**Robot vacuum cleaner that also wipes the floor**

**Who and why**
- Flats and small houses with hard floors and some rugs. Owners want dust, crumbs and hair gone daily, and the floor wiped in the same pass, at an entry price.

**Targets**
- Height at most 85 mm, to pass under furniture; turns on the spot within a 350 mm circle
- Mass at most 3.3 kg
- Ratings for the sales sheet: 14.4 V, 65 W, 7,000 Pa of suction
- One charge lasts 30 minutes at full power, 2 hours in quiet mode
- Travels at 0.25 m/s or more
- Crosses door sills and carpet edges up to 8 mm high
- Sweeps at least 5 mm beyond its own side, for skirting boards
- Holds 200 ml of dust and 100 ml of water
- Stops at stair edges
- Dust, and whatever winds up hair, can be removed without tools

**Must work with**
- Our present dock: two sprung contacts, 80 mm between centres, 46 mm behind the robot's front edge, 19 V; it guides the robot to within 5 mm and sends a 38 kHz infrared beacon
- IEC 60335-1 and 60335-2-2

**Volume and cost**
- 100,000 a year
- Factory cost 60 euros, for a shop price near 150 euros

**Our shop**
- Plastics moulder with a manual assembly line
- Side-moving mould parts must be few, and undrafted bores deeper than about 10 mm have to be machined afterwards
- On the final line, screws are driven only from above or below

The designer's answer:

**What the floor asks of it**

I plan for 3 kg, or 29.4 N, and take half of that, 14.7 N, as the worst load on one drive wheel. The hardest regular event is a square 8 mm sill. A 65 mm wheel has its axle 24.5 mm above that edge and √(32.5² − 24.5²) = 21.4 mm behind it. It needs 14.7 × 0.0214 = 0.31 N m, and a grip of 21.4 / 24.5 = 0.87.

The electrical budget is just as firm. The blower takes 50 of the 65 W. The other shafts need 8.6 W: roller 5.4, wheels 2.0, side brushes 1.2. Motors and gears must therefore reach about 60 %.

**A round body, kept low**

A square-fronted body reaches corners better, but a square that turns within 350 mm is only 350 / √2 = 247 mm wide. A round one can be 315 mm, with the wheel axis through its centre.

The wheel sets the least height: 65 mm of tyre, 1.3 of air, 1.6 of hood, 0.1 of play, then shell and faceplate of 3.5 each, which makes 75 mm; room for 200 ml of dust adds 7 mm. Even without that, a laser turret of about 20 mm would exceed the 85 mm limit unless the wheel shrank to 55 mm, and the sill would then ask for a grip of 0.99. It would also strain the cost. I steer by wheel encoders, a gyroscope planned for the main board, the bumper and infrared sensors. An eight-pole magnet on the motor shaft gives four pulses a turn, or one per 0.86 mm of travel.

The roller lies just behind the wheel axis, the bin and tank fill the rear, and battery and blower sit forward to balance them. A blower in the bin would shorten the air path, but 50 / 14.4 = 3.5 A would cross the bin's contacts beside water. It stays in the body, behind foam face seals.

**Wheels that follow a sill**

The roller's guard is 5.6 mm above the floor, so an 8 mm sill lifts the body. Fixed wheels could then lose the floor. Each wheel hangs on an arm, pivoted 48 mm ahead of its axle, that swings 24 degrees and drops 20.6 mm. Its spring pulls 8.5 N at 46.5 mm above the pivot: 8.5 × 46.5 / 48 = 8.2 N at the wheel. Two wheels give less than the robot's weight, so the arms rest on their upper stops and the body keeps its height.

A motor in line with the axle would be simplest, but a 24.4 mm can there would overlap the roller housing by 2.4 mm. The motor moves forward instead, ahead of the tyre, and three spur stages in a 15 mm wide arm give 59.6:1. At 88 rpm that is 0.30 m/s. The 3 W motor gives 4.8 mN m; with 75 % efficiency the wheel gets 0.21 N m, against 0.11 in normal running. The short peak is 0.5 N m, above the sill's 0.31.

The wheel overhangs its bearings. The bronze bush takes 14.7 × 25 / 9.4 = 39 N, or 1.2 MPa on 4 × 8 mm. The axle's outer end puts 39 − 14.7 = 24 N on 4 × 1.3 mm of the lid's nylon, or 4.7 MPa; if that wears in test, it needs a bush too. The axle's 3.5 mm neck sees 36 MPa in bending, and 16 × 500 / (π × 3.5³) = 59 MPa of shear at the motor's peak. It is hardened 23MnB4 with ground journals.

**Getting dirt to the mouth**

Between the wheel wells, the gearcase and the end bearing leave the roller 130 mm. Two side brushes reach 72 mm from axes 94.5 mm off centre, and so sweep 333 mm. Flat motors stand above them, geared 31.4:1: 2.5 mN m × 31.4 × 0.8 = 0.06 N m, against 0.035 needed. Both drives are alike; reversed poles at one socket make both sweep inward, which saves a second set of moulds.

The roller turns at 1,300 rpm through 6.2:1. A square peg drives it from a socket in a sealed ball bearing; the other end turns in a plain cap. Two finger latches free the guard, and the roller then lifts out.

**Wiping without lifting the wheels**

A fixed mop plate would press too hard with a thick cloth and not at all with a thin one. Mine floats 8.5 mm on four posts, under three springs that push with 4.3 N when it is up and 2 N when it is down. Their reaction, behind the axle, also adds load to the caster, which a full tank lightens. The price is a plate that hangs 2.5 mm over the floor when no cloth is fitted. With only a small chamfer it would catch on a square sill over about 3.7 mm high and under 45 mm wide, and a thin cloth hardly changes that. Its front edge is therefore a ramp of 45 degrees, 5.6 mm high. The recess for it in the tank costs about 2 ml of water.

Bin and tank are one welded drawer with one latch, so dust and water leave the robot together.

**Touch, edges and the dock**

The bumper moves 4 mm back. Ramps at its ends turn a push from the side into rearward motion, so two levers with optical switches sense both. The front drop sensor looks down 39 mm ahead of the caster's roller, which is 0.13 s at 0.3 m/s. Two more look down near the sides.

The charging pads are 19.5 × 14 mm, enough for the dock's 5 mm of error. Infrared receivers behind the bumper's window look for the beacon.

**Materials at 100,000 a year**

This volume pays for moulds, and the cost aim keeps machining away from nearly everything else. The undrafted pivot bores of arms and frames, 18.8 and 17.5 mm deep, still need it.

- Chassis, shell and bumper are PC-ABS. The chassis needs no side-moving mould parts; those of the other moulds are still to be counted.
- Arms and gearcases are glass-filled nylon, for stiffness.
- Tank and bin are polycarbonate, which can be welded ultrasonically.
- Moulded gears alternate between acetal and nylon. Only the small motor pinions are brass.
- Pivot pins and axles are cold-headed instead of turned.
- All motors but the blower's are brushed.

**Leads that cannot be swapped**

One main board lies over the front half, with sockets along its edges. No two jobs share both plug series and pin count, so a roller lead cannot enter the power switch's socket. Forks hold the thick leads, and slack is left at the swinging arms. A rocker switch cuts all drives.

**Assembly and service**

Wheel modules, brush drives, roller unit and ducts are built on the bench. They go into the chassis from above, then the main board and exhaust, the bin from the rear, and the bumper and top shell. The body is turned over early for the caster, again for one screw of each wheel module, and at the end for the shell's screws, battery, covers, roller and brushes. Every screw on this line is driven from above or below. The battery comes out after four screws and each side brush, as drawn, after one, with the shell closed. A wheel module needs the shell off.

**Check against the brief**

- Height: met, 82 mm.
- Turning circle: met by all rigid parts, about 325 mm over the bin's rear lugs. The side brushes' soft bristles sweep about 400 mm and bend at a wall.
- Mass: estimated at 3 kg, which leaves 3.3 − 3 = 0.3 kg; not shown until the parts are weighed.
- 14.4 V and 7,000 Pa: met by the ratings of pack and blower; suction at the mouth is to be tested.
- 65 W: to be tested, and likely missed. Gears of 75 to 80 % turn the 8.6 W into about 11, so the motors would need 11 / 15 = 73 %, more than small brushed ones usually reach. The drives then need better motors, or the blower must give its 7,000 Pa on less than 50 W.
- Running time: 14.4 × 2.6 = 37.4 Wh gives about 35 minutes at 65 W. Quiet mode must average under 18.7 W; the drives would take at least 15 of that at full speed, so they must slow down. Both to be tested.
- Speed: 0.30 m/s as designed, to be tested on carpet.
- Sills: to be tested. The lowered mop plate's ramp meets square sills up to 2.5 + 5.6 = 8.1 mm high; whether the plate climbs them freely, with and without a cloth, is to be tried. Its rear edge has no ramp, and can catch when the robot backs onto a sill that it has just crossed. The robot must then turn on the spot and leave forward, which is to be tried too. Sills are also to be tested for grip, where a tyre short of 0.87 must become softer, and at the caster, whose roller has its axle only 8.5 mm up, so that the cone of its cup must lift it first.
- Sweep past the side: met, 166.5 − 157.5 = 9 mm.
- Dust and water: met by estimate. Below the filter lie 22.2 mm at 9.3 ml per mm, or 206 ml, without the gaps beside it, which dust will hardly fill. A body 75 mm high would leave 15.2 mm there, or 141 ml, and miss by 59 ml. Water is estimated at 123 ml; both to be measured.
- Stair edges: to be tested, above all at a slant. No sensor looks down at the rear, so the robot may only back over floor that it has just crossed.
- Removal without tools: missed. Bin and roller come out by hand, but a side brush needs a screwdriver, the caster's clip lies under the shell, and its roller's axle is pressed in. The brush hubs, the caster's stem and that axle must snap into place instead and pull out by hand. Still to be worked out are undercuts that need few side-moving mould parts, and a grip that withstands wound hair but yields to fingers; how firmly they hold is to be tested.
- Dock: contact positions met, 80 mm apart and 46 mm behind the front edge; homing to be tested.
- Standards: to be tested.
- Cost: not costed. Brushed motors, headed pins, shared brush drives and the missing turret serve it; handed arms and frames, with their own moulds, work against it.

The weak spot is the caster. With a full tank I estimate under 1 N on it, and the deep bin, once full, takes off a little more, so hard acceleration may lift the nose. So may an 8 mm sill: its edge bears 21.4 mm ahead of the axle, the centre of gravity only 1 × 103.5 / 29.4 = 3.5 mm. Weight must move forward before release.

I have not yet drawn the snap fits into the model that follows. They hold up its release.

design.py (build123d, millimetres) builds the pieces and their assembly, and ends with product, the parts list, where each made piece names the folder of its shop programs. Its other words: bodies: what moves as one, the first standing still; joins: how the copies of a body hold; joints: a tree, each at 0 in the pose drawn; stops: copies that meet at the end of a range; couples: gears, screws, belts and cables; followers: pushed along until they touch; rolls: how it runs on the floor; springs: their two ends; cables: drawn only; order: each copy with the way it comes from, and how far; show: about six seconds of the product at work; along: threaded on before the wire is fixed; limbs: a latch, tab or flap that bends as part of its piece; yearly: how many are made in a year; spec: the ratings, loads, sizes and flows of such a product; drives: what moves each axis. Part 1 of 5:

FILE: design.py
import functools
import math

from build123d import *

# The robot faces -y; its left side is +x. Angles round the body count from the front toward +x.

# Moulding
DRAFT, POST_DRAFT = 0.6, 0.8
WALL = 3.5  # chassis, top shell
COVER_T = 2.6  # lower covers
THIN, RIB = 1.6, 2  # gearcases and ducts; ribs
SMALL_PILOT, SMALL_CLEAR, SMALL_BOSS, SMALL_HEAD = 1.75, 2.4, 4.4, 4.6  # for 2.2 thread-forming screws
PILOT, CLEAR, BOSS, HEAD = 2.1, 2.9, 5.2, 5.3  # for 2.6 thread-forming screws
SEAT = 7.5  # the longest bore that is moulded without draft
RIDGE_W, RIDGE_H = 0.7, 0.3  # energy directors of the ultrasonic welds
DOWEL_D, DOWEL_HOLE = 2, 2.2  # moulded pegs that locate the modules

# Body
RADIUS, HEIGHT = 157.5, 82
BELLY = 10
FLAT_R, REAR_R, CHINE = 125, 154.5, 21.5  # the flat belly, and the chamfer from it to the side wall
SHOULDER_R = 151.5  # where the side wall turns into the top
RAMP_R, RAMP_SLOPE, RAMP_SPAN = 91, 8, 48
TRAVEL = 4  # of the bumper
FRONT_R = 144.5  # the chassis's front wall, about the centre of the bumper pushed home
STEP_Y = 18  # where the full-width rear begins
SEAM, FRONT_RIM, SHELL_EDGE, SHELL_FRONT_R = 50, 69.8, 72.3, 147.7
DECK = 20  # top of the coamings that the modules stand on
FACE_R, FACE_T = 132, 3.5  # faceplate
CEILING = HEIGHT - FACE_T - WALL
TOWERS = [(s * x, y) for x, y in ((62, -107.5), (138, 8), (113, 79)) for s in (1, -1)]
TOWER_BORE, TOWER_TOP, TOWER_CUP = 6.5, 52, 3  # the cups centre the top shell's bosses
VENTS = [s * (118 + 2 * k) for s in (1, -1) for k in range(6)]
SWITCH_AT, SWITCH_Z, SWITCH_CUT, NICHE = -110, 42.3, (19.2, 13), 3.7
BUTTON, BUTTON_D = (0, -72), 18

# Bumper
STRIP_Z, BUMPER_Z, BUMPER_TOP = 14.5, 17.5, 72
SKIRT_R, BAND_R, BAND_IN = 155.8, 152.6, 148.2
BUFFER_Z = (23, 30.5)
WINDOW_Z, WINDOW_R, WINDOW_END = (36, 60), 150.6, -10.5
STRIP_IN, STRIP_SCREW_R = 145.5, 152
STRIP_LEAD_IN = [(STRIP_IN + 3, BUMPER_Z), (STRIP_IN, BUMPER_Z - 1.2)]  # slips under the chassis's edge
STRIP_SCREW_ANGLES = [s * a for a in (10, 30.5, 56, 84.5) for s in (1, -1)]
STRIP_SEAMS = [[(152.5, 6.7), (149, 7.1), (145, 8.6)], [(152.5, 81.6), (149, 82.2), (145, 83.4)]]  # beside the drop sensors: radius and angle
LEVER, LEVER_Z, LEVER_T, LEVER_TIP_ANGLE = (15, -121), 37, 6, 21
LEVER_SPRING_Y, OPTO = -101, (19.2, -88.5)
OPTO_SIZE, OPTO_SLOT = (6, 13, 10.8), (5, 7.5)  # ITR9608-F: its body; its slot's width and depth
SIDE_TRAVEL, GUIDE, GUIDE_T = 2.5, (140.4, -8), 2  # the guides' tips ride up 45 degree ramps, so that a push from the side moves that end back
EYE_ANGLES, EYE_R, EYE_Z = (0, 28, -28), 133.3, 47  # obstacle sensors and the dock's beacon receivers
EYE_HALF, EYE_Y = 13, (-7, 4)  # their boards

# Underside
DROP_ANGLES, DROP_R, DROP_Z, DROP_TOP, DROP_SCREW = (0, 75, -75), 142.5, 16.5, 26, 15
DROP_FRAME, DROP_GLASS, DROP_BARRIER, DROP_FLANGE = (24, 9), (19.6, 5), 2, 1.2
PAD, PAD_SIZE, PAD_FRAME, PAD_Z, PAD_TILT = (40, -111.5), (19.5, 14), (29, 23), 12.4, 7
PAD_T, PAD_FOOT_Z, PAD_SCREW_Y, PAD_LEDGE = 0.5, 24, -123.5, 1.5  # the ledge backs its rear edge
PAD_LANE, PAD_LANE_DEPTH = [(12.5, -142), (23.5, -121), (26, -115), (55.5, -115), (55.5, -142)], 0.5  # leads the dock's contact to the pad
CASTER_Y, CASTER_WELL, CASTER_ROOF, CASTER_TOP = -111.5, 46, 28, 40
TRAIL, CASTER_D, CASTER_L = 8, 17, 20
PIN_D, KNURL_SEAT = 3, 2.97  # the caster's axle and the roller's journal
DOOR_X, DOOR_Y, DOOR_SEAT = (-65, 14.5), (-90, -14), 14.5
DOOR_SCREWS = [(-38, -78.5), (6.5, -78.5), (-53, -19.5), (2, -19.5)]
PACK, PACK_SIZE, PACK_Z, PACK_ROOF = (-26.5, -49.2), (68, 37, 37), 14.3, 51.3
PLUG, PLUG_SIZE, PLUG_ROOM, PLUG_ROOF = (-22, -21.5), (12, 6), (30, 10.4), 41  # the pack's plug, beside it under the door
HOLLOW_POST = (-42, -93)
# Ribs on the floor: from, to, top
PAIRED_RIBS = [((93, 58), (142, 58), 33), ((106, 79), (131, 79), 33), ((113, 44), (113, 103), 33), ((21, -98), (55, -98), 33), ((60.5, -104), (60.5, -124), 33), ((106, 68.5), (137, 68.5), 33), ((106, 92), (122, 92), 33), ((130, 44), (130, 79), 33), ((113, 44), (146, 44), 33)]
SINGLE_RIBS = [((-64, -13.5), (-2, -13.5), 48), ((-62, -27), (-62, -13.5), 48),
               ((-50, -13.5), (-50, 2.6), 31), ((-10, -13.5), (-10, 2.6), 31), ((28, -98), (28, -76), 33), ((15, -76), (66, -76), 26), ((42, -98), (42, -66), 50)]

# Gears: (module, driver's teeth, follower's teeth)
SHIFT, BACKLASH = 0.35, 0.07
WHEEL_STAGES = [(0.5, 10, 44), (0.5, 12, 48), (0.7, 13, 44)]
BRUSH_STAGE = (0.5, 10, 56)
ROLLER_STAGES = [(0.5, 10, 62), (0.7, 28, 28)]
PINION_L, PINION_CHAMFER, PINION_BORE, ROLLER_PINION_BORE = 4, 0.2, 1.98, 2.28  # the bores are sized to 0.01, and 0.02 under the shafts
GEAR_PIN, PIN_SEAT, PIN_SLIP, GEAR_BORE = 2, 1.98, 2.1, 2.2  # each pin is also shut in at both ends

# Wheels; places on the arm are (y, z)
TYRE_D, TYRE_W, TYRE_X, RIM_D, LUGS, TREAD = 65, 18, 94, 55, 18, 2
AXLE, PIVOT, WHEEL_MOTOR = (0, TYRE_D / 2), (-48, DECK), (-44.5, 48)
ARM_X, ARM_W, ARM_R, ARM_SWING = 114, 15, 18.2, 24
ARM_SCREWS = [(-37, 20.5), (-17.5, 49.8), (-50.5, 31)]
BARREL_D, BARREL_X = 10.4, (76, 93.5, 93.8)  # the frame's barrel from, to; the arm's from
SLEEVE_D, SLEEVE_X, SLEEVE_SLOT = 27.8, 89, 12  # round the motor; it is open toward the tyre, and ends short of the drop switch
WELL_X, WELL_Y, SLOT_X, SLOT_Y = (91.5, 115), (-31, 37), 130.6, (-55, 22)
POCKET_X, POCKET_Y = (68.5, 113.5), (-66, -21.5)
COVER_SCREWS, COVER_SEAT = [(73, -56), (84, -25.5)], 14
FRAME_SCREWS, FRAME_DOWELS = [(73, -12.6), (124, 37.6)], [(68.4, -12.6), (128.8, 37.6)]
FRAME_UNDER = {1: (85, -16), -1: (70, -18.5)}  # the screw from below, on each side
FRAME_T, HOOD_TOP, LANE_TOP = 2, 66.3, 60
SPRING_X, SPRING_Z, SPRING_Y = 121.5, 66.5, (-44.5, 27)
HORN_D, HORN_W, HOOK_PEG_END, SPRING_SLOT = 6, 5.5, 8.5, 8  # the spring's hook lies round a peg on the arm's horn, under a washer
DROP_SWITCH = (81.8, -15.1, 41.3)  # the motor's can presses its lever

# Motors: can diameter and length, boss diameter, shaft diameter and length, screws from the axis
MOTOR_370, MOTOR_500 = (24.4, 30.8, 6.4, 2, 6, 8.5), (32, 19.5, 6.4, 2, 7, 8.5)
MOTOR_THREAD_L, MOTOR_SEAT = 3.5, 1.4  # depth of their threads; the wall under their screws' heads

# Bought units, to their data sheets
DC_MOTOR_D = 27.7  # can diameter
DC_MOTOR_FLATS = []  # thickness over the can's flats; none if it is round
DC_MOTOR_BODY = 37.8  # length of the can and its end cap
DC_MOTOR_CAP = 5.5  # length of the end cap
DC_MOTOR_TABS = 5  # length of the terminals behind it
DC_MOTOR_SHAFT = 2.3  # shaft diameter, round
DC_MOTOR_SHAFT_L = 12  # shaft's end from the front
DC_MOTOR_BOSS = 10  # boss round the shaft, diameter
DC_MOTOR_BOSS_H = 2  # boss height
DC_MOTOR_SCREWS = [-8, 8]  # threads in the front from the middle, along x; none if it is clamped
DC_MOTOR_THREAD = 2.5  # their thread
DC_MOTOR_VENTS = []  # cooling windows in the can, height; none if closed
SUB_MICROSWITCH_LEVER_HX = -5.4  # lever's hinge along x
SUB_MICROSWITCH_LEVER_HY = 5.3  # lever's hinge above the mounting holes
SUB_MICROSWITCH_LEVER_REACH = 10.8  # lever's length from its hinge
SUB_MICROSWITCH_LEVER_LIFT = 12.5  # lever's slope at rest
SUB_MICROSWITCH_LEVER_WIDE = 3.2  # lever width
SUB_MICROSWITCH_LEVER_ROLLER = 0  # roller diameter, 0 for a plain lever
SUB_MICROSWITCH_LEVER_RISE = 0  # roller's axis above the lever
SUB_MICROSWITCH_LEVER_L = 12.8  # case length
SUB_MICROSWITCH_LEVER_H = 6.5  # case height
SUB_MICROSWITCH_LEVER_T = 5.8  # case thickness
SUB_MICROSWITCH_LEVER_BELOW = 1.5  # mounting holes above the case's foot
SUB_MICROSWITCH_LEVER_PITCH = 6.5  # between the mounting holes
SUB_MICROSWITCH_LEVER_HOLE = 2  # mounting hole
SUB_MICROSWITCH_LEVER_PX = -1.5  # plunger from the middle, along x
SUB_MICROSWITCH_LEVER_PD = 1.6  # plunger diameter
SUB_MICROSWITCH_LEVER_TX = [-5.08, 0, 5.08]  # terminals along x
SUB_MICROSWITCH_LEVER_TERM_W = 1.2  # terminal width
SUB_MICROSWITCH_LEVER_TERM_L = 3.5  # terminal length
SUB_MICROSWITCH_LEVER_TERM_T = 0.5  # terminal thickness
SUB_MICROSWITCH_LEVER_EYE = 0  # hole in the terminal, 0 for none
ROCKER_SWITCH_L = 21  # rim length, in front of the panel
ROCKER_SWITCH_W = 15  # rim width
ROCKER_SWITCH_RIM = 2  # rim thickness
ROCKER_SWITCH_CUT_L = 19.2  # cut-out length
ROCKER_SWITCH_CUT_W = 13  # cut-out width
ROCKER_SWITCH_PANEL_MIN = 0.8  # thinnest panel
ROCKER_SWITCH_PANEL_MAX = 2.5  # thickest panel
ROCKER_SWITCH_DEPTH = 12.5  # body depth behind the panel's front, without the tabs
ROCKER_SWITCH_TILT = 10  # tilt of the rocker to either side
ROCKER_SWITCH_TAB_W = 4.8  # width of the push-on tabs
ROCKER_SWITCH_TAB_L = 7.5  # length of the tabs
ROCKER_SWITCH_TABS = [[0, 0], [7, 0]]  # tabs' places, x and y
TACT_SWITCH_W = 6  # body, both ways
TACT_SWITCH_H = 5  # height of the button's top over the board
TACT_SWITCH_HB = 3.5  # height of the body over the board
TACT_SWITCH_BUTTON = 3.5  # button diameter
TACT_SWITCH_RIM = 5  # height of the button's round part; below H if a square head for a cap stands on it
TACT_SWITCH_SQ = 0.0  # side of the square head, 0 if none
TACT_SWITCH_PX = 8  # terminals apart along x, middle of hole or pad
TACT_SWITCH_PY = 4.5  # terminals apart along y
TACT_SWITCH_LEG = 0.7  # terminal width
TACT_SWITCH_PIN = 0  # terminal length below the board's top, 0 for surface mount
TACT_SWITCH_SPAN = 9  # width over the terminals
TACT_TRAVEL = 0.25
GROMMET_D, GROMMET_GROOVE, GROMMET_BORE, GROMMET_T = 9, 6, 4, 1.5  # flanges and groove are equally thick

# Side brushes
BRUSH, DISH_R, DISH_Z = (94.5, -85.5), 31, 18.5
DISH_BLEND = 3  # at the dish's rim
HUB_D, HUB_TOP, HUB_ARM_TOP, HUB_ARM_W, BRUSH_ANGLE = 24, 17.5, 14.5, 5.4, 114
TUFT_ROOT, TUFT_SLOPE, TUFT_SEAT, TUFT_REACH, TUFT_D = (14, 12.4), 35, 8.5, 72, 2.6
CASE_Z, CASE_TOP, CASE_R, CASE_ANGLE = 23.5, 36.5, 16.5, 15
CASE_EARS, CASE_SCREW = [(-20, 0), (36.5, 0)], (8.25, 18)

# Roller; places on its drive are (y, z)
ROLLER, ROLLER_D, ROLLER_HALF = (29, 19.5), 39, 65
CORE_D, CORE_WALL, SLEEVE_OD, END_D, PEG, PEG_L = 14, 4, 17, 26, 5, 5.5
SLEEVE_BORE = 0.975 * CORE_D  # it is stretched onto the core
BLADE_AT, BLADE_TWIST, ROW_AT, ROW_TWIST, ROW_TUFTS = -56, 32, -34, 108, 12
BRISTLE_D, BRISTLE_TIP_D, BRISTLE_SEAT = 2.2, 3.4, 3.2  # each tuft is stapled into a hole in the core
CHAMBER_R, CHAMBER_X, CHAMBER_Z = 20.4, (-69.5, 72.6), 12
CAP_D, CAP_X, CAP_BORE_L, JOURNAL_SEAT, JOURNAL_HEAD = 9.4, (68.4, 76.8), 6.4, 6.5, (4.6, 1.2)
BEARING, BEARING_Z, BEARING_BOSS = (10, 15, 4), -2.8, 17.8  # 6700 ball bearing of the roller's socket; the boss centres the gearcase in the housing
DRIVE_X, DRIVE_W, DRIVE_ANGLE = 71.5, 13.1, 130
DRIVE_SCREWS, DRIVE_LID_SCREWS = [(39, 44.5), (53, 26)], [(-3.5, 34), (40.5, 26.5)]
HOUSING_SCREWS, HOUSING_DOWELS = [(-22, 0), (76, 0), (-58, 57.5), (58, 57.5)], [(-57, 3.6), (57, 3.6)]
GUARD_HALF, GUARD_Y, GUARD_T, GUARD_TOP = 81.5, (5, 63), 2.4, 11.4
GUARD_ARC = [(GUARD_Y[0], 9.6), (36, 5.6), (GUARD_Y[1], 8.4)]
MOUTH_HALF, MOUTH_Y = 69, (11.5, 47.5)
SCRAPER_Y, SCRAPER_Z, SCRAPER_SLOT, SCRAPER_TOP = 45.4, 1, (48.7, 50), 10.4  # its lip; the groove for its tongue
SKID_X, SKID_W, SKID_Y = 75, 4, (19, 55)
HOOK_X, HOOK_W = 43, 16
CLASP_T, CLASP_GAP, CLASP_Z, CLASP_CATCH = 1.3, 3.2, (6.6, 27.5), 15  # the guard's rear latches
BLISTER_Y, BLISTER_Z = (9, 49), 5.7  # of the belly, under the roller's gearcase

# Air path
PORT_Y, THROAT_HALF, THROAT_Z = 62.4, 25, (32, 45)
SEAL_T, SEAL_GAP, SEAL_FRAME, SEAL_R = 3, 2.1, 3, 2  # soft open-cell foam, 5 kPa at this squeeze: 3 N against the bin's latch
OUTLET_X, OUTLET_Z = (41.5, 65), (46, 58.6)
BLOWER, BLOWER_D, BLOWER_Z, INLET_D = (43, -26), 59, (27, 41.8), 24
BLOWER_MOUNTS, BLOWER_SEAT = [(34.5, 45), (37, 160), (34.5, 285)], 25.5  # radius and angle of its ears
BLOWER_WALL, NOZZLE_X, NOZZLE_Y = 1.5, (-29.3, -11.5), 26  # its outlet faces the rear
SPIGOT_TOP = BLOWER_SEAT + 4.2  # the screws seat on spigots inside the grommets
DUCT_Z, DUCT_TOP, DUCT_SCREWS = 44.5, 60, [(34, 42), (68, 14)]
EXHAUST_X, EXHAUST_Y, EXHAUST_SLOPE = (9, 34), (28, 40.4, 59.3), 50  # it climbs over the roller's housing, and runs behind the right wheel's hood to the grille
EXHAUST_Z, EXHAUST_TOP, EXHAUST_SCREWS = SEAM + 0.2, 63.7, [(-2, 23.5), (-111.5, 64)]
GRILLE, GRILLE_SLOT, GRILLE_TOP = [-107.2 - 1.6 * k for k in range(9)], 2.7, 62

# Bin and tank
BAY_Y, BAY_HALF, FLARE_Y, FLARE_ANGLE = 61, 91, 90, 36
WING_HALF, WING_RAMP, WING_SLOPE = 104, 7, 30  # the bin is wider than the tank, and rides on the walls of the tank's bay
BIN_Y, BIN_R, BIN_WALL, NOTCH_HALF, NOTCH_Y = 65, 154, 2.2, 25, 138
PLATE_Z, PLATE_HALF, PLATE_R = 11, 89, 125.5
# The mop plate floats on four posts and three springs. It is drawn pushed up; let go, it sinks to 2.5 mm over the floor, and so presses any cloth of 3 mm or more on it
MOP_POSTS, MOP_POST_TOP, MOP_DROP, CHIMNEY_BORE = [(77.5, 74.5), (44, 108)], 25.2, 8.5, 6.6  # the posts stand dry in the tank's chimneys
MOP_RAMP, MOP_LIP, MOP_RAMP_GAP = 5.6, 1.4, 0.4  # height of the plate's front ramp, its blunt top, and its room in the tank's recess
MOP_SPRINGS, MOP_SPRING_TOP, MOP_SPRING_BORE = [(64, 74), (-64, 74), (0, 112)], 25.5, 5.2
TANK_Z, TANK_TOP, BIN_TOP, COVER_TOP, LID_TOP = 13.2, 28, 67.1, 69.9, 71.9
LUG_W, LUG_Y, SCOOP_Y, SCOOP_SLOPE = 6, 159, 129.5, 35
CHANNEL = [(78, 90), (71, 98.5), (3, 98.5), (3, 86.3)]
OUTLETS, CHANNEL_W, OUTLET_D, DRIP_D = [(-59, 86.3), (3, 86.3), (64, 86.3)], 2, 1.2, 4
TANK_FINS, TANK_FIN_R = range(139, 152, 3), (129, 137)  # under the chamfer
SUCTION, PUMP_Z, PUMP_SCREW, FILLER = (78, 100), 36.2, (78, 111), (-90, 105)
TUBE_SEAT, TUBE_BARB, TUBE_L = 3.8, 2.3, 5.5  # sleeves of silicone tube 2 x 4 seal the pump's barbs in their sockets
FILTER_X, FILTER_Y, FILTER_Z, FILTER_FRAME, FILTER_KEY = (-62.5, 37.5), (75, 117), (54, 64), 3, 8  # one corner is cut off, so that it fits one way only
FILTER_BAND, FILTER_GAP, FILTER_SEAT_TOP = 2, 1.4, 62  # the foam round it
PARTITIONS, HATCH_GAP, HATCH_END = (38.2, 66), 2.4, 48  # between dust, clean air and pump
FINGER_X, FINGER_Y, FINGER_Z = (-90, -68), (73, 94), 59  # the well under the lid's tab
LID_LIP, LID_SQUEEZE, LID_SEAL_T = 1.8, 0.7, 2.5  # the lid's seal fills the gap round its lip
LATCH_HALF, LATCH_Y, LATCH_Z, LATCH_FOOT, LATCH_TRAVEL = 8, (127.6, 135.6), 56, 43, 3.5
CATCH_Y, CATCH_PLAY = LATCH_Y[1] - 2.8, 0.2
CONTACT_X, CONTACT_Z, CONTACT_BACK, CONTACT_SCREW = (74, 80), 36, 53.5, (86, 56.5)
CONTACT_PIN_L, RIVET_HEAD = 12, 1.2

# Main board
BOARD_HALF, BOARD_Y, BOARD_Z, BOARD_T = 54, (-122, -45), 57.5, 1.6
BOARD_SCREWS = [HOLLOW_POST, (42, -93), (42, -66), (-42, -62)]
SMALL_BOARD_T = 1.0
SOUNDER, SOUNDER_ROOM, SOUND_TUBE, SOUND_HOLE, SOUND_PITCH = (27, -115), 4.4, 7.6, 1.6, 2.8
# Sockets: place along the edge, pins, series. Only leads that do the same job have the same plug.
REAR_SOCKETS = {"switch": (-36, 2, "Micro-Fit"), "battery": (PLUG[0], 3, "Micro-Fit"), "roller": (-9.5, 2, "Nano-Fit"), "blower": (4.5, 4, "Micro-Fit"), "pump": (18, 2, "ZH")}
SIDE_SOCKETS = {"lift": (-52, 2, "PicoBlade"), "wheel": (-64, 5, "PH"), "drop": (-77.5, 4, "PH"), "brush": (-87.5, 2, "PH"), "infrared": (-112, 5, "PicoBlade")}
FRONT_SOCKETS = {"pads": (-14, 2, "EH"), "infrared": (0, 5, "PicoBlade"), "drop": (13, 4, "PH")}
SOCKET_PITCH = {"Micro-Fit": 3, "Nano-Fit": 2.5, "EH": 2.5, "PH": 2, "ZH": 1.5, "PicoBlade": 1.25}
NANO_PEG_D, NANO_PEG_IN = 1.7, 3.2  # holes for the Molex Nano-Fit socket's pegs, one in line with each pin; from the board's edge
NANO_CRIMP = 2  # that socket is the deepest: its wires reach this far into its mouth, to their crimp contacts
REAR_WIRES, WHEEL_WIRE = {"switch": 1.9, "battery": 1.9, "roller": 1.6, "blower": 1.6}, 1  # diameters of the leads that lie in forks
FORK_Y, FORK_X, FORK_Z, FORK_H, DUCT_FORK = -31, 61, 61, 2.5, (50, 2)  # forks behind the board, beside it, and on the duct's lid
CONTROLLER, COAX_SOCKET = (0, -97.5), (6, 7.2)  # the radio module, and its socket from there
ANTENNA, ANTENNA_SIZE = (52, 37), (10, 36, 0.2)
DROP_PLUG, EYE_PLUG, SENSOR_PLUG_H = (0, 0), (-7.8, 0.4), 4.3
ENCODER_PLUG, ENCODER_PLUG_H = [(2 * k, 13.4) for k in range(-2, 3)], 6  # the pins of its JST PH socket

SIDES = (1, -1)


def polar(r, angle, centre=(0, 0)):
    return centre[0] + r * math.cos(math.radians(angle)), centre[1] + r * math.sin(math.radians(angle))


def bearing(a, b):
    return math.degrees(math.atan2(b[1] - a[1], b[0] - a[0]))


def on_rim(r, angle):
    """A place at this radius and angle from the front: its x lies along the rim, its y points inward."""
    return Rot(0, 0, angle) * Pos(0, -r)


def xy(place):
    return place.position.X, place.position.Y


def both(points):
    return [(s * x, y) for s in SIDES for x, y in points]


def centres(stage):
    return stage[0] * (stage[1] + stage[2]) / 2


def bin_face(z):
    return BIN_Y - (z - TANK_Z) * math.tan(math.radians(DRAFT))


def tip_radius(module, teeth, shift):
    return module * (teeth / 2 + 0.9 + shift)


def meshed(angle, a, b, stage):
    """The angle of the follower at b whose gaps take the teeth of the driver at a."""
    line = bearing(a, b)
    return line + 180 - 180 / stage[2] - (angle - line) * stage[1] / stage[2]


def apex(a, ra, b, rb):
    """The point ra from a and rb from b, on the right of the way from a to b."""
    d = math.dist(a, b)
    return polar(ra, bearing(a, b) - math.degrees(math.acos((ra**2 + d**2 - rb**2) / (2 * ra * d))), a)


HOOK_PEG = (SPRING_Y[0] - HORN_D / 2, SPRING_Z)
GEAR_1 = polar(centres(WHEEL_STAGES[0]), -35, WHEEL_MOTOR)
GEAR_2 = apex(GEAR_1, centres(WHEEL_STAGES[1]), AXLE, centres(WHEEL_STAGES[2]))
WHEEL_MOTOR_SCREWS = [polar(MOTOR_370[5], bearing(WHEEL_MOTOR, GEAR_1) + a, WHEEL_MOTOR) for a in (90, -90)]
MOTOR_DROPPED = polar(math.dist(PIVOT, WHEEL_MOTOR), bearing(PIVOT, WHEEL_MOTOR) - ARM_SWING, PIVOT)
ROLLER_GEAR = polar(centres(ROLLER_STAGES[1]), DRIVE_ANGLE, ROLLER)
ROLLER_MOTOR = polar(centres(ROLLER_STAGES[0]), DRIVE_ANGLE, ROLLER_GEAR)
ROLLER_MOTOR_SCREWS = [polar(DC_MOTOR_SCREWS[1], DRIVE_ANGLE + a, ROLLER_MOTOR) for a in (90, -90)]
BRUSH_GEAR = (centres(BRUSH_STAGE), 0)
BRUSH_MOTOR_SCREWS = [(0, s * MOTOR_500[5]) for s in SIDES]
BRUSH_PLACES = [Pos(s * BRUSH[0], BRUSH[1]) * Rot(0, 0, 180 + CASE_ANGLE if s > 0 else -CASE_ANGLE) for s in SIDES]
BRUSH_BOSSES = [xy(place * Pos(*ear)) for place in BRUSH_PLACES for ear in CASE_EARS]
STRIP_SCREWS = [xy(on_rim(STRIP_SCREW_R, a)) for a in STRIP_SCREW_ANGLES]
DROP_PLACES = [on_rim(DROP_R, a) for a in DROP_ANGLES]
DROP_SCREWS = [xy(place * Pos(s * DROP_SCREW, 0)) for place in DROP_PLACES for s in SIDES]
EYE_PLACES = [on_rim(EYE_R, a) for a in EYE_ANGLES]
BLOWER_EARS = [polar(r, a, BLOWER) for r, a in BLOWER_MOUNTS]
NOZZLE = (BLOWER[0] + sum(NOZZLE_X) / 2, sum(BLOWER_Z) / 2)  # in (x, z)
EXHAUST_FRONT = BLOWER[1] + NOZZLE_Y + SEAL_GAP
SWITCH_POSTS = [(DROP_SWITCH[0] + s * SUB_MICROSWITCH_LEVER_PITCH / 2, DROP_SWITCH[1]) for s in SIDES]
UNDER_SCREWS = [(s * x, y) for s, (x, y) in FRAME_UNDER.items()]
BIN_FLOOR, BIN_RIM, TANK_RIM, CONTACT_FACE = TANK_TOP + BIN_WALL, BIN_TOP - RIDGE_H, TANK_TOP - RIDGE_H, bin_face(CONTACT_Z)


# Sketches


def rect(x0, x1, y0, y1, r=0):
    with BuildSketch() as sketch:
        with Locations(((x0 + x1) / 2, (y0 + y1) / 2)):
            RectangleRounded(abs(x1 - x0), abs(y1 - y0), r) if r else Rectangle(abs(x1 - x0), abs(y1 - y0))
    return sketch.sketch


def box_at(centre, w, h, r=0):
    return rect(centre[0] - w / 2, centre[0] + w / 2, centre[1] - h / 2, centre[1] + h / 2, r)


def discs(points, d):
    with BuildSketch() as sketch:
        with Locations(*points):
            Circle(d / 2)
    return sketch.sketch


def disc(d, centre=(0, 0)):
    return discs([centre], d)


def slot(a, b, d):
    with BuildSketch() as sketch:
        with Locations(Pos((a[0] + b[0]) / 2, (a[1] + b[1]) / 2) * Rot(0, 0, bearing(a, b))):
            SlotCenterToCenter(math.dist(a, b), d)
    return sketch.sketch


def oblong(size):
    return slot(((size[1] - size[0]) / 2, 0), ((size[0] - size[1]) / 2, 0), size[1])


def outline(*corners):
    """A face through these corners; a corner in square brackets is a point on an arc between its neighbours."""
    edges, ring = [], [*corners, corners[0]]
    for k, corner in enumerate(corners):
        if isinstance(corner, list):
            edges.append(Edge.make_three_point_arc(ring[k - 1], tuple(corner), ring[k + 1]))
        elif not isinstance(ring[k + 1], list):
            edges.append(Edge.make_line(corner, ring[k + 1]))
    face = Face(Wire(edges))
    return Sketch([face if face.normal_at().Z > 0 else -face])


def belted(*circles):
    """The outline of a band round circles (centre, radius), which are listed anticlockwise."""
    ways = [bearing(a, b) - math.degrees(math.acos((ra - rb) / math.dist(a, b))) for (a, ra), (b, rb) in zip(circles, [*circles[1:], circles[0]])]
    corners = []
    for k, (centre, r) in enumerate(circles):
        turn = (ways[k] - ways[k - 1]) % 360
        corners += [polar(r, ways[k - 1], centre), list(polar(r, ways[k - 1] + turn / 2, centre)), polar(r, ways[k], centre)]
    return outline(*corners)


def shrunk(sketch, inset):
    with BuildSketch() as smaller:
        add(sketch)
        offset(amount=-inset)
    return smaller.sketch


def union(sketches):
    first, *rest = sketches
    return first + rest if rest else first


def toothed(module, teeth, shift):
    """Involute teeth of 20 degrees, one of them on +x."""
    pitch, pressure = module * teeth / 2, math.radians(20)
    base, tip, root = pitch * math.cos(pressure), tip_radius(module, teeth, shift), pitch - module * (1.25 - shift)
    start = max(base, root)

    def half(r):
        roll = math.acos(min(base / r, 1))
        return math.degrees((module * (math.pi / 2 + 2 * shift * math.tan(pressure)) - BACKLASH) / (2 * pitch) + math.tan(pressure) - pressure - math.tan(roll) + roll)

    corners, middle = [], start + 0.45 * (tip - start)
    for k in range(teeth):
        flank = [[polar(r, 360 * k / teeth + s * half(r)) for r in (root, start, middle, tip)] for s in (-1, 1)]
        rise, fall = ([*([f[0]] if start > root else []), f[1], list(f[2]), f[3]] for f in flank)
        corners += rise + fall[::-1]
    return outline(*corners)


# Features: each acts on the part that is being built


def drafted(sketch, z0, z1, draft=DRAFT):
    """Solids that have the sketch's size at z0 and narrow toward z1; a negative draft widens them."""
    solids = [Solid.extrude(Pos(0, 0, z0) * face, (0, 0, z1 - z0)) for face in sketch.faces()]
    if draft:
        neutral = Plane((0, 0, z0), z_dir=(0, 0, z1 - z0))
        solids = [s.draft([f for f in s.faces() if abs(f.normal_at().Z) < 0.5], neutral, draft) for s in solids]
    return solids


def pad(sketch, z0, z1, draft=DRAFT, on=Plane.XY):
    add([on * s for s in drafted(sketch, z0, z1, draft)])


def pocket(sketch, z0, z1, draft=DRAFT, on=Plane.XY):
    add([on * s for s in drafted(sketch, z0, z1, draft)], mode=Mode.SUBTRACT)


def posts(points, d, tip, root):
    pad(discs(points, d), tip, root, -POST_DRAFT)


def holes(points, d, z0, z1, on=Plane.XY):
    pocket(discs(points, d), z0, z1, 0, on)


def core_pins(points, d, mouth, end):
    """Straight where the screw grips, and drafted beyond."""
    if abs(end - mouth) < SEAT + 1:
        return drafted(discs(points, d), mouth, end, 0)
    step = mouth + math.copysign(SEAT, end - mouth)
    return drafted(discs(points, d), mouth, step, 0) + drafted(discs(points, d), step, end, 1)


def pilots(points, d, mouth, end):
    add(core_pins(points, d, mouth, end), mode=Mode.SUBTRACT)


def bosses(points, tip, root, depth, d=BOSS, pilot=PILOT):
    posts(points, d, tip, root)
    pilots(points, pilot, tip, tip + math.copysign(depth, root - tip))


def weld_ridge(sketch, z):
    """An energy director whose tip lies at z. It is drawn as it meets the other piece, before the horn melts it down."""
    pad(sketch, z - RIDGE_H, z, 40)


def dowels(points, z):
    """Pegs with a lead-in, on a face at z."""
    pad(discs(points, DOWEL_D), z, z + 2, 0)
    pad(discs(points, DOWEL_D), z + 2, z + 3, 25)


def cable_fork(place, width, z, root):
    """A lead that runs along the place's y at this height is pressed between its prongs"""
    pad(place * box_at((0, 0), width + 2 * THIN + 0.3, THIN), z + FORK_H, root, -DRAFT)
    pocket(place * box_at((0, 0), width + 0.3, 2 * THIN), z - 1, z + FORK_H, -DRAFT)


def revolved(*profile, arc=360):
    """A solid about z from corners (radius, z); a part of a turn is centred on the front."""
    return Rot(0, 0, -90 - arc / 2) * Solid.revolve(Plane.XZ * outline(*profile).face(), arc, Axis.Z)


def turned(*profile, mode=Mode.ADD):
    add(Solid.revolve(Plane.XZ * outline(*profile).face(), 360, Axis.Z), mode=mode)


def handed(part, side, about=Plane.YZ):
    return part if side > 0 else part.mirror(about)


# Chassis


@functools.cache
def ground(lift=0):
    """All that lies under the belly, with the belly raised by lift."""
    z, far, low, spread = BELLY + lift, 240, -20, 0.6 * lift
    with BuildPart() as part:
        add(revolved((0, low), (0, z), (FLAT_R, z), (far, z + (far - FLAT_R) * (CHINE - BELLY) / (REAR_R - FLAT_R)), (far, low)))
        add(revolved((RAMP_R, low + 1), (RAMP_R, z), (160, z + (160 - RAMP_R) * math.tan(math.radians(RAMP_SLOPE))), (160, low + 1), arc=2 * RAMP_SPAN + lift))
        dish = revolved((0, 0), (0, DISH_Z + lift), (13, DISH_Z + lift), [22 + spread, 16.7 + lift], (DISH_R - 2 + spread, z + 2.1), [DISH_R + spread, z + 0.7],
                        (DISH_R + DISH_BLEND + spread, z - 0.2), (DISH_R + DISH_BLEND + spread, 0))
        add([Pos(x, y) * dish for x, y in both([BRUSH])])
    return part.part


def body_plan(inset=0):
    front = disc(2 * (FRONT_R - inset), (0, TRAVEL)) & rect(-170, 170, -170, STEP_Y + inset)
    return front + (disc(2 * (REAR_R - inset)) & rect(-170, 170, STEP_Y + inset, 170))


def flared(half, front, grow):
    """A plan from this front edge rearward; its straight sides run into the flare that the bay, the tank and the bin share."""
    knee = (half + grow, FLARE_Y + (half - BAY_HALF) / math.tan(math.radians(FLARE_ANGLE)) - grow / 3)
    end = polar(50, 90 - FLARE_ANGLE, knee)
    side = [(knee[0], front), knee, end, (end[0], 175)]
    return outline(*side, *[(-x, y) for x, y in side[::-1]])


def bay_plan(grow=0, half=BAY_HALF):
    return flared(half, BAY_Y + 2.4 - grow, grow)


def door_plan(grow=0):
    (x0, x1), (y0, y1) = DOOR_X, DOOR_Y
    plate = outline((x0 - grow, y1 + grow), (x0 - grow, -62), [-45 - 0.6 * grow, -82.5 - 0.8 * grow], (-15, y0 - grow), (x1 + grow, y0 - grow), (x1 + grow, y1 + grow))
    return plate - disc(CASTER_WELL + 4.6 - 2 * grow, (0, CASTER_Y))


def well_plan(grow=0):
    """The left wheel's opening, with the slot for its arm."""
    arm = outline((113, SLOT_Y[0] - grow), (SLOT_X - 1, SLOT_Y[0] - grow), (SLOT_X + grow, SLOT_Y[0] + 3), (SLOT_X + grow, SLOT_Y[1] + grow), (113, SLOT_Y[1] + grow))
    return rect(WELL_X[0] - grow, WELL_X[1] + grow, WELL_Y[0] - grow, WELL_Y[1] + grow, 3 + grow) + arm


def pocket_plan(grow=0):
    return rect(POCKET_X[0] - grow, POCKET_X[1] + 12, POCKET_Y[0] - grow, POCKET_Y[1] + grow, 8 + grow) & rect(0, POCKET_X[1] + grow, -90, 0)


def mirrored(sketch):
    return sketch + Sketch([-f if f.normal_at().Z < 0 else f for f in sketch.mirror(Plane.YZ).faces()])


def wall_notch(a0, a1):
    return outline(*[xy(on_rim(r, a)) for r, a in ((133, a0), (156, a0), (156, a1), (133, a1))])


def pad_plane(side):
    return Plane(Pos(side * PAD[0], PAD[1], PAD_Z) * Rot(-PAD_TILT, 0, 0))


def chassis_walls():
    """High behind the bumper, up to the seam at the rear."""
    notches = [(wall_notch(-8, 8), DROP_TOP - 4), (mirrored(wall_notch(15, 34)), LEVER_Z - 1), (mirrored(wall_notch(37, 83)), DROP_TOP - 4)]  # ways for sensors, levers and drives
    (gx, gy), way_end = GUIDE, GUIDE[1] + GUIDE_T + TRAVEL + 1
    with BuildPart() as walls:
        pad(body_plan() - body_plan(WALL), BELLY, FRONT_RIM)
        pocket(rect(-170, 170, STEP_Y - 0.5, 170), SEAM, HEIGHT, 0)
        for notch, z in notches:
            pocket(notch, z, HEIGHT, -DRAFT)
        # Ramps for the bumper's side guides
        ramp = outline((gx + 1, gy - 3), (gx + 1, gy), (gx, gy), (gx - SIDE_TRAVEL - 0.4, gy + SIDE_TRAVEL + 0.4), (gx - SIDE_TRAVEL - 0.4, gy - 0.5))
        pad(mirrored(ramp), FRONT_RIM, BELLY, -DRAFT)
        pocket(mirrored(outline((gx, gy), (gx + 8, gy), (gx + 8, way_end), (gx - 3, way_end), (gx - 3, gy + 3))), SEAM + 2, HEIGHT, -DRAFT)
        pocket(union([on_rim(REAR_R, a) * box_at((0, 0), 2.2, 10) for a in VENTS]), SEAM - 16, HEIGHT, -DRAFT)
        # The power switch snaps into the thin back of a niche.
        niche = on_rim(REAR_R, SWITCH_AT)
        pad(niche * rect(-14.5, 14.5, 2, NICHE + 2.4), BELLY, SEAM)
        pocket(niche * rect(-11.5, 11.5, -3, NICHE), SWITCH_Z - ROCKER_SWITCH_W / 2 - 0.5, HEIGHT, -DRAFT)
        pocket(niche * box_at((0, NICHE), SWITCH_CUT[0], 6), SWITCH_Z - SWITCH_CUT[1] / 2, HEIGHT, -DRAFT)
        # The bin's bay. Its inner walls guide the tank, and their tops are the rails for the bin's wings.
        pad(bay_plan(2.6, WING_HALF) & disc(2 * REAR_R - 2), BELLY, SEAM)
        pocket(bay_plan(), TANK_Z, HEIGHT, -DRAFT)
        pocket(bay_plan(0, WING_HALF) - bay_plan(WALL + 0.4), TANK_Z, HEIGHT, -DRAFT)
        pocket(bay_plan((TANK_TOP - TANK_Z) * math.tan(math.radians(DRAFT)), WING_HALF), TANK_TOP, HEIGHT, -DRAFT)
        pocket(rect(-62, CONTACT_SCREW[0] + 3.5, BAY_Y - 3, BAY_Y + 5), CONTACT_Z - 3, HEIGHT, -DRAFT)
        pocket(rect(-54, 54, BAY_Y - 3, BAY_Y + 5), DECK, HEIGHT, -DRAFT)
        pocket(mirrored(box_at((HOOK_X, BAY_Y), HOOK_W + 1, 8)), CLASP_CATCH, HEIGHT, -DRAFT)
    return walls.part


def chassis_floor():
    """With the roofs of the brush dishes, and coamings round the wheel wells and where the guard's hooks catch."""
    with BuildPart() as floor:
        pad(body_plan(1) + discs(both([BRUSH]), 39), BELLY, 30, 0)
        add(ground(WALL), mode=Mode.INTERSECT)
        pad(rect(-66, GUARD_HALF - 10, GUARD_Y[0] - 2.4, GUARD_Y[0]) + mirrored(well_plan(1.9) & rect(80, 140, POCKET_Y[1], 60)), BELLY, DECK)
        pocket(bay_plan(1), TANK_Z, HEIGHT, 0)
        for a, b, top in SINGLE_RIBS + [((s * a[0], a[1]), (s * b[0], b[1]), top) for a, b, top in PAIRED_RIBS for s in SIDES]:
            pad(slot(a, b, RIB), top, BELLY, -DRAFT)
    return floor.part


def battery_bay():
    with BuildPart() as bay:
        pad(door_plan(2.3), BELLY, DOOR_SEAT + WALL)
        pad(box_at(PACK, PACK_SIZE[0] + 10, PACK_SIZE[1] + 9, 6.5), BELLY, PACK_ROOF + WALL)
        posts(DOOR_SCREWS, BOSS, DOOR_SEAT + 8, DOOR_SEAT)
        holes(DOOR_SCREWS, PILOT, DOOR_SEAT - 1, DOOR_SEAT + 6.7)
        bosses(BOARD_SCREWS[3:], BOARD_Z, PACK_ROOF + 1, 5.5, SMALL_BOSS, SMALL_PILOT)
        posts([(BUTTON[0], BUTTON[1] + 6)], 3, BOARD_Z, PACK_ROOF + 1)
        for name, d in REAR_WIRES.items():
            cable_fork(Pos(REAR_SOCKETS[name][0], FORK_Y), REAR_SOCKETS[name][1] * d, FORK_Z, PACK_ROOF + 1)
        pad(box_at(PLUG, PLUG_ROOM[0] + 2 * WALL, PLUG_ROOM[1] + 2 * WALL), BELLY, PLUG_ROOF + RIB)
        pocket(box_at(PACK, PACK_SIZE[0] + 3, PACK_SIZE[1] + 2, 3), DOOR_SEAT - 1, PACK_ROOF)
        pocket(box_at((PLUG[0], PLUG[1] - 3), PLUG_ROOM[0], PLUG_ROOM[1] + 6), DOOR_SEAT - 1, PLUG_ROOF)
        pocket(box_at(PLUG, PLUG_SIZE[0] + 0.3, PLUG_SIZE[1] + 0.3), PLUG_ROOF, PLUG_ROOF + RIB, 0)
    return bay.part


def eye_post(place, root):
    """The sensor's board is aimed by a stop behind it."""
    pad(place * rect(-0.7, 0.7, 0, 5), EYE_Z, root, -DRAFT)
    pad(place * rect(-2.5, 2.5, 4.1, 5.5), EYE_Z + SMALL_BOARD_T, root, -DRAFT)
    bosses([xy(place)], EYE_Z, root, 13, SMALL_BOSS, SMALL_PILOT)


def caster_well():
    """Its roof carries the stem's bearing, the levers' posts, their springs' seats and a sensor's post."""
    caster, roof = (0, CASTER_Y), CASTER_ROOF + 1
    with BuildPart() as well:
        pad(disc(CASTER_WELL + 6, caster), BELLY, CASTER_ROOF + WALL)
        pad(rect(-9, 9, -139.5, -134), BELLY, DROP_TOP - 4.5)
        posts([caster], 8.4, CASTER_TOP, roof)
        pocket(disc(4.12, caster), CASTER_TOP, CASTER_ROOF - 1, -DRAFT)
        posts(both([LEVER]), 6.4, LEVER_Z, roof)
        pad(discs(both([LEVER]), 4.6), LEVER_Z, LEVER_Z + LEVER_T + 0.2)
        pilots(both([LEVER]), SMALL_PILOT, LEVER_Z + LEVER_T + 0.2, roof + 2)
        pad(box_at((0, LEVER_SPRING_Y), 8, 8.6) - mirrored(rect(1, 6, LEVER_SPRING_Y - 2.6, LEVER_SPRING_Y + 2.6)), LEVER_Z + LEVER_T + 1, roof, -DRAFT)
        pad(box_at((0, LEVER_SPRING_Y), 7, 1.2), LEVER_Z + 0.6, roof, -DRAFT)
        eye_post(EYE_PLACES[0], roof)
    return well.part


def drop_pane(grow=0):
    """The half of a drop sensor's glass on one side of the barrier."""
    return oblong([size + 2 * grow for size in DROP_GLASS]) & rect(DROP_BARRIER / 2 - grow, DROP_SCREW, -5, 5)


def drop_housing():
    """An opaque barrier parts the emitter's window from the receiver's, from the glass up to the board."""
    with BuildPart() as housing:
        pad(oblong(DROP_FRAME), DROP_Z, DROP_TOP)
        pad(box_at((0, 0), DROP_BARRIER - 0.3, DROP_FRAME[1] - 0.6), DROP_TOP, DROP_TOP + DROP_FLANGE, 0)
        pad(rect(-DROP_SCREW, DROP_SCREW, -1, 3.8), DROP_Z + 2, DROP_TOP - 3.5)
        posts(both([(DROP_SCREW, 0)]), SMALL_BOSS, DROP_TOP, DROP_Z + 2)
    return housing.part


def chassis_posts():
    """Towers that screws reach from below, and bosses for the modules."""
    with BuildPart() as part:
        pad(discs(TOWERS, TOWER_BORE + 4.4), BELLY, TOWER_TOP)
        pad(discs(UNDER_SCREWS, TOWER_BORE + 3.2), BELLY, DECK)
        pad(disc(12, HOLLOW_POST), BELLY, BOARD_Z - 9)
        pad(discs(TOWERS, TOWER_BORE + 3), TOWER_TOP, TOWER_TOP + TOWER_CUP, 0)
        holes(TOWERS, BOSS + 0.4, TOWER_TOP, TOWER_TOP + TOWER_CUP)
        pocket(discs(TOWERS, BOSS + 2.4), TOWER_TOP + TOWER_CUP, TOWER_TOP + TOWER_CUP - 1.2, 45)
        holes(TOWERS, CLEAR, TOWER_TOP - 3, TOWER_TOP)
        holes(UNDER_SCREWS, CLEAR, DECK - 3, DECK)
        bosses([HOLLOW_POST], BOARD_Z, BOARD_Z - 10, 7, SMALL_BOSS, SMALL_PILOT)
        bosses(BOARD_SCREWS[1:3], BOARD_Z, BELLY, 14, SMALL_BOSS, SMALL_PILOT)
        pad(mirrored(union([slot(screw, dowel, RIB + 1) for screw, dowel in zip(FRAME_SCREWS, FRAME_DOWELS)])), DECK, BELLY, -DRAFT)
        bosses(both(FRAME_SCREWS) + HOUSING_SCREWS[:2], DECK, BELLY, 7)
        dowels(both(FRAME_DOWELS) + HOUSING_DOWELS, DECK)
        posts(BLOWER_EARS, 6.4, BLOWER_SEAT, BELLY)
        bosses(BLOWER_EARS, SPIGOT_TOP, BLOWER_SEAT, 12, GROMMET_BORE - 0.1, SMALL_PILOT)
        bosses(EXHAUST_SCREWS[1:], EXHAUST_Z, BELLY, 14, SMALL_BOSS, SMALL_PILOT)
        y, pins, _ = SIDE_SOCKETS["wheel"]
        for s, root in ((1, BELLY), (-1, PACK_ROOF + 1)):
            cable_fork(Pos(s * FORK_X, y) * Rot(0, 0, 90), pins * WHEEL_WIRE, FORK_Z, root)
        bosses(both([(PAD[0], PAD_SCREW_Y)]), PAD_FOOT_Z, BELLY, 6.6, SMALL_BOSS, SMALL_PILOT)
        for place in EYE_PLACES[1:]:
            eye_post(place, BELLY)
        posts(BRUSH_BOSSES, SMALL_BOSS, CASE_TOP - THIN, BELLY)
    return part.part


def blister(z, y0, y1, top, x0):
    section = outline((y0, top), (y0, BELLY + 0.1), [ROLLER[0], z], (y1, BELLY + 0.1), (y1, top))
    return Solid.extrude(Plane.YZ.offset(x0 - 1) * section.face(), (20, 0, 0)) & drafted(rect(x0, -GUARD_HALF, 0, 60), BELLY + WALL + 1, 0)[0]


def blister_room():
    return blister(BLISTER_Z + 1.4, ROLLER[0] - 15, ROLLER[0] + 13.5, BELLY + WALL + 1, -89.2) & drafted(rect(-95, 0, ROLLER[0] - 15, ROLLER[0] + 13.5), BELLY + WALL + 1, 0)[0]

def belly_openings():
    pad_room = [size + 0.4 for size in PAD_SIZE]
    return [
        *drafted(bay_plan(), 0, TANK_Z + 0.1, 0),
        *drafted(rect(-GUARD_HALF - 0.26, GUARD_HALF + 0.26, GUARD_Y[0] - 0.26, BAY_Y - 0.14), 5, DECK + 1, -DRAFT),
        *drafted(rect(-GUARD_HALF - 0.2, GUARD_HALF + 0.2, BAY_Y - 1, BAY_Y + 4), BELLY - 1, GUARD_TOP + 0.1, 0),
        blister_room(),
        *drafted(mirrored(well_plan() + pocket_plan()), BELLY - 1, DECK + 3, -DRAFT),
        *drafted(door_plan(0.3), BELLY, DOOR_SEAT),
        *drafted(disc(CASTER_WELL, (0, CASTER_Y)), BELLY, CASTER_ROOF),
        *drafted(discs(TOWERS, TOWER_BORE), BELLY, TOWER_TOP - 2),
        *drafted(discs(UNDER_SCREWS, TOWER_BORE - 0.2), BELLY, DECK - 2),
        *drafted(disc(8.5, HOLLOW_POST), BELLY, BOARD_Z - 11),
        *drafted(discs(both([BRUSH]), 12), DISH_Z - 1, DISH_Z + WALL + 1, 0),
        *drafted(mirrored(box_at((PAD[0], PAD[1] - PAD_LEDGE), *pad_room)), BELLY, DECK, 0),
        *[drafted(box_at((s * PAD[0], PAD[1]), *pad_room), BELLY, DECK, 0)[0].split(pad_plane(s).offset(PAD_T + 0.05), Keep.BOTTOM) for s in SIDES],
        *drafted(union([place * mirrored(drop_pane()) for place in DROP_PLACES]), DROP_Z - 1, DROP_TOP, -DRAFT),
    ]


def make_chassis():
    with BuildPart() as chassis:
        add([chassis_floor(), chassis_walls(), battery_bay(), caster_well(), chassis_posts()])
        add(ground(), mode=Mode.SUBTRACT)
        add([lane & ground(PAD_LANE_DEPTH) for lane in drafted(mirrored(outline(*PAD_LANE)), BELLY, DECK, 0)], mode=Mode.SUBTRACT)
        # What stands out of the belly: frames of the charging pads, skids beside the tank, the blister, drop-sensor housings
        frames = [(drafted(box_at((s * PAD[0], PAD[1]), *PAD_FRAME, 4), 19, BELLY, 3)[0] & ground(1)).split(pad_plane(s), Keep.TOP) for s in SIDES]
        skids = [skid & ground(1) for skid in drafted(mirrored(outline((99.5, 78), (103, 80), (104.5, 99), (101.5, 97))), 19, BELLY + 0.5, 4)]
        add(frames + skids + [blister(BLISTER_Z, *BLISTER_Y, BELLY + 1, -WELL_X[0] + 0.1)] + [place * drop_housing() for place in DROP_PLACES])
        add(belly_openings(), mode=Mode.SUBTRACT)
        # Bosses that overhang the roller's opening
        pad(union([slot((x, y), (x, BAY_Y - 0.8), BOSS) for x, y in HOUSING_SCREWS[2:]]), DECK, GUARD_TOP + 0.1, -DRAFT)
        pad(slot(CONTACT_SCREW, (CONTACT_SCREW[0], BAY_Y - 0.5), 4), CONTACT_Z - 3, BELLY + 1, -DRAFT)
        screws = [(HOUSING_SCREWS[2:], PILOT, DECK, 7), ([CONTACT_SCREW], SMALL_PILOT, CONTACT_Z - 3, 13), (DROP_SCREWS, SMALL_PILOT, DROP_TOP, 6.4), (BRUSH_BOSSES, SMALL_PILOT, CASE_TOP - THIN, 13)]
        add([pin for points, d, z, depth in screws for pin in core_pins(points, d, z, z - depth)], mode=Mode.SUBTRACT)
    return chassis.part


def make_battery_door():
    with BuildPart() as door:
        pad(door_plan(), BELLY, DOOR_SEAT)
        pocket(door_plan(-RIB), DOOR_SEAT, BELLY + COVER_T)
        posts(DOOR_SCREWS, HEAD + 3, DOOR_SEAT, BELLY + 1)
        holes(DOOR_SCREWS, HEAD, BELLY, BELLY + 2.6)
        holes(DOOR_SCREWS, CLEAR, BELLY, DOOR_SEAT)
        x, y = DOOR_X[0] + 3.5, DOOR_Y[1] - 10  # the line of the label field
        pocket(rect(x, x + 0.8, -60, y) + rect(x, DOOR_X[1] - 4, y - 0.8, y), BELLY, BELLY + 0.3, 0)
    return door.part


def make_wheel_cover():
    # Only the left pocket has a cover; the right one is open.
    with BuildPart() as cover:
        pad(pocket_plan(-0.3) - well_plan(0.2) - Pos(0, -1.2) * well_plan(0.2) - rect(108, 120, -40, 0), BELLY, 25, 0)  # clear of the dropped tyre
        add(ground(COVER_T), mode=Mode.INTERSECT)
        posts(COVER_SCREWS, SMALL_HEAD + 2.4, COVER_SEAT, BELLY + 1)
        add(ground(), mode=Mode.SUBTRACT)
        holes(COVER_SCREWS, SMALL_HEAD + 0.2, BELLY, BELLY + 2.3)
        holes(COVER_SCREWS, SMALL_CLEAR, BELLY, COVER_SEAT)
    return cover.part


PAD_BEND_R, PAD_FOOT, PAD_LEAD, PAD_LEAD_D = 0.5, 7.5, 6, 1.5
# Centres of its two bends, in (y, z)
PAD_KNEE = (PAD_BEND_R + PAD_T - PAD_SIZE[1] / 2, (PAD_BEND_R + PAD_T + (PAD_SIZE[1] / 2 - PAD_BEND_R - PAD_T) * math.sin(math.radians(PAD_TILT))) / math.cos(math.radians(PAD_TILT)))
PAD_ANKLE = (-PAD_SIZE[1] / 2 - PAD_BEND_R, PAD_FOOT_Z - PAD_Z - PAD_BEND_R)


def make_charging_pad():
    """Its face slopes with the belly; the leg rises at the front, to a level foot."""
    half, t, r = PAD_SIZE[1] / 2, PAD_T, PAD_BEND_R
    rear, up = polar(half, -PAD_TILT), 90 - PAD_TILT
    knee, ankle, top = PAD_KNEE, PAD_ANKLE, PAD_FOOT_Z - PAD_Z
    with BuildPart() as contact:
        section = outline(rear, polar(t, up, rear), polar(r, up + 180, knee), list(polar(r, 222, knee)), polar(r, 180, knee), polar(r + t, 0, ankle), list(polar(r + t, 45, ankle)), polar(r + t, 90, ankle),
                          (-half - PAD_FOOT, top + t), (-half - PAD_FOOT, top), polar(r, 90, ankle), list(polar(r, 45, ankle)), polar(r, 0, ankle), polar(r + t, 180, knee), list(polar(r + t, 222, knee)), polar(r + t, up + 180, knee))
        pad(section, -PAD_SIZE[0] / 2, PAD_SIZE[0] / 2, 0, Plane.YZ)
        holes([(0, PAD_SCREW_Y - PAD[1])], SMALL_CLEAR, top - 1, top + 1)
        holes([(PAD_LEAD, PAD_SCREW_Y - PAD[1])], PAD_LEAD_D, top - 1, top + 1)  # for the lead
    return contact.part


def make_drop_window():
    """An infrared-clear cup; the emitter and the receiver have one each."""
    pane, flange, inner = -0.4, DROP_TOP - DROP_Z, DROP_BARRIER / 2
    with BuildPart() as window:
        pad(drop_pane(-0.1), pane, flange, -DRAFT)
        pad(oblong((2 * DROP_SCREW + 5, 8)) & rect(inner - 0.05, 20, -5, 5), flange, flange + DROP_FLANGE, 0)
        pocket(rect(inner + 1.15, DROP_GLASS[0] / 2 - 1.7, -1.35, 1.35, 1), pane + 1.2, flange + DROP_FLANGE, -DRAFT)
        holes([(DROP_SCREW, 0)], SMALL_CLEAR, flange, flange + DROP_FLANGE)
    return window.part


def make_drop_board():
    with BuildPart() as board:
        pad(oblong((2 * DROP_SCREW + 6, 8)), 0, SMALL_BOARD_T, 0)
        holes(both([(DROP_SCREW, 0)]), SMALL_CLEAR, 0, SMALL_BOARD_T)
    return board.part


def make_eye_board():
    with BuildPart() as board:
        pad(rect(-EYE_HALF, EYE_HALF, *EYE_Y, 1), 0, SMALL_BOARD_T, 0)
        holes([(0, 0)], SMALL_CLEAR, 0, SMALL_BOARD_T)
    return board.part


# Top


def shell_cuts():
    """Where the skirt gives way to the bumper, and to the bin."""
    return drafted(rect(-170, 170, -170, STEP_Y + 0.4) - disc(2 * SHELL_FRONT_R), SEAM, HEIGHT, -DRAFT)[0], drafted(bay_plan(0.7, WING_HALF), SEAM, SHELL_EDGE)[0]


def grille_slots():
    return drafted(union([on_rim(REAR_R - 2, a) * box_at((0, 0), GRILLE_SLOT, 10) for a in GRILLE]), SEAM, GRILLE_TOP)


def make_top_shell():
    seat, rear = HEIGHT - FACE_T, REAR_R - 0.4
    with BuildPart() as shell:
        turned((0, seat), (FACE_R + 0.2, seat), (FACE_R + 0.3, HEIGHT), (135, HEIGHT), [145.5, 78.4], (SHOULDER_R, SHELL_EDGE - 1), (rear, SEAM), (rear - 3, SEAM), (SHELL_FRONT_R, SHELL_EDGE),
               [143.3, 75.4], (135.6, 78.1), (FACE_R + 1, CEILING), (0, CEILING))
        add(revolved((145, SHELL_EDGE), (148.2, SHELL_EDGE), (148.2, 75.5), (144.9, 77)) & drafted(rect(-170, 170, -170, STEP_Y + 2), HEIGHT, 0)[0])
        # Walls of the bay, open at the duct; ribs that guide the bin; the latch's catch; stiffeners
        walls = (bay_plan(3.4, WING_HALF) - bay_plan(0.9, WING_HALF)) & disc(2 * 152) - rect(OUTLET_X[0] - 8, OUTLET_X[1] + 8, 0, BIN_Y)
        ribs = union([rect(x - RIB / 2, x + RIB / 2, BAY_Y + 1, 160) for x in range(-70, 71, 20)] + [rect(-15, 15, CATCH_Y, CATCH_Y + RIB)])
        under_skin = revolved((0, SEAM), (rear - 1, SEAM), (SHOULDER_R - 1.5, SHELL_EDGE - 2), (144, 77), (135, 80), (FACE_R + 1, seat - 1), (0, seat - 1))
        add([s & under_skin for s in drafted(walls, SEAM + 0.6, HEIGHT, -DRAFT) + drafted(ribs & disc(2 * 145), SHELL_EDGE, HEIGHT, -DRAFT)])
        stiffeners = [rect(-84, 84, y - RIB / 2, y + RIB / 2) for y in (-30, 0, 30)] + [rect(x - RIB / 2, x + RIB / 2, -30, BAY_Y) for x in (-75, -45, -15, 15, 75)]
        pad(union(stiffeners), SHELL_EDGE + 0.2, CEILING + 0.3, -DRAFT)
        bosses(TOWERS, TOWER_TOP, seat - 0.2, 15)
        add([*shell_cuts(), *grille_slots()], mode=Mode.SUBTRACT)
        holes([BUTTON], BUTTON_D + 5, CEILING, seat)
        # A tube leads from the sounder to the faceplate's holes
        mouth = BOARD_Z + BOARD_T + SOUNDER_ROOM
        posts([SOUNDER], SOUND_TUBE + 2 * THIN, mouth, CEILING + 0.3)
        pocket(disc(SOUND_TUBE + 0.2, SOUNDER), mouth, seat)
    return shell.part


def make_faceplate():
    with BuildPart() as plate:
        turned((0, 0), (FACE_R, 0), (FACE_R, FACE_T - 0.4), (FACE_R - 0.4, FACE_T), (0, FACE_T))
        holes([BUTTON], BUTTON_D + 5.2, 0, FACE_T)
        holes([SOUNDER] + [polar(SOUND_PITCH, a, SOUNDER) for a in range(0, 360, 60)], SOUND_HOLE, 0, FACE_T)
    return plate.part


def make_light_guide():
    r = BUTTON_D / 2
    with BuildPart() as guide:
        turned((r + 1.2, -1.2), (r + 4.5, -1.2), (r + 4.5, 0), (r + 2.47, 0), (r + 2.4, HEIGHT - CEILING), (r + 0.2, HEIGHT - CEILING), (r + 0.3, -0.2))
    return guide.part
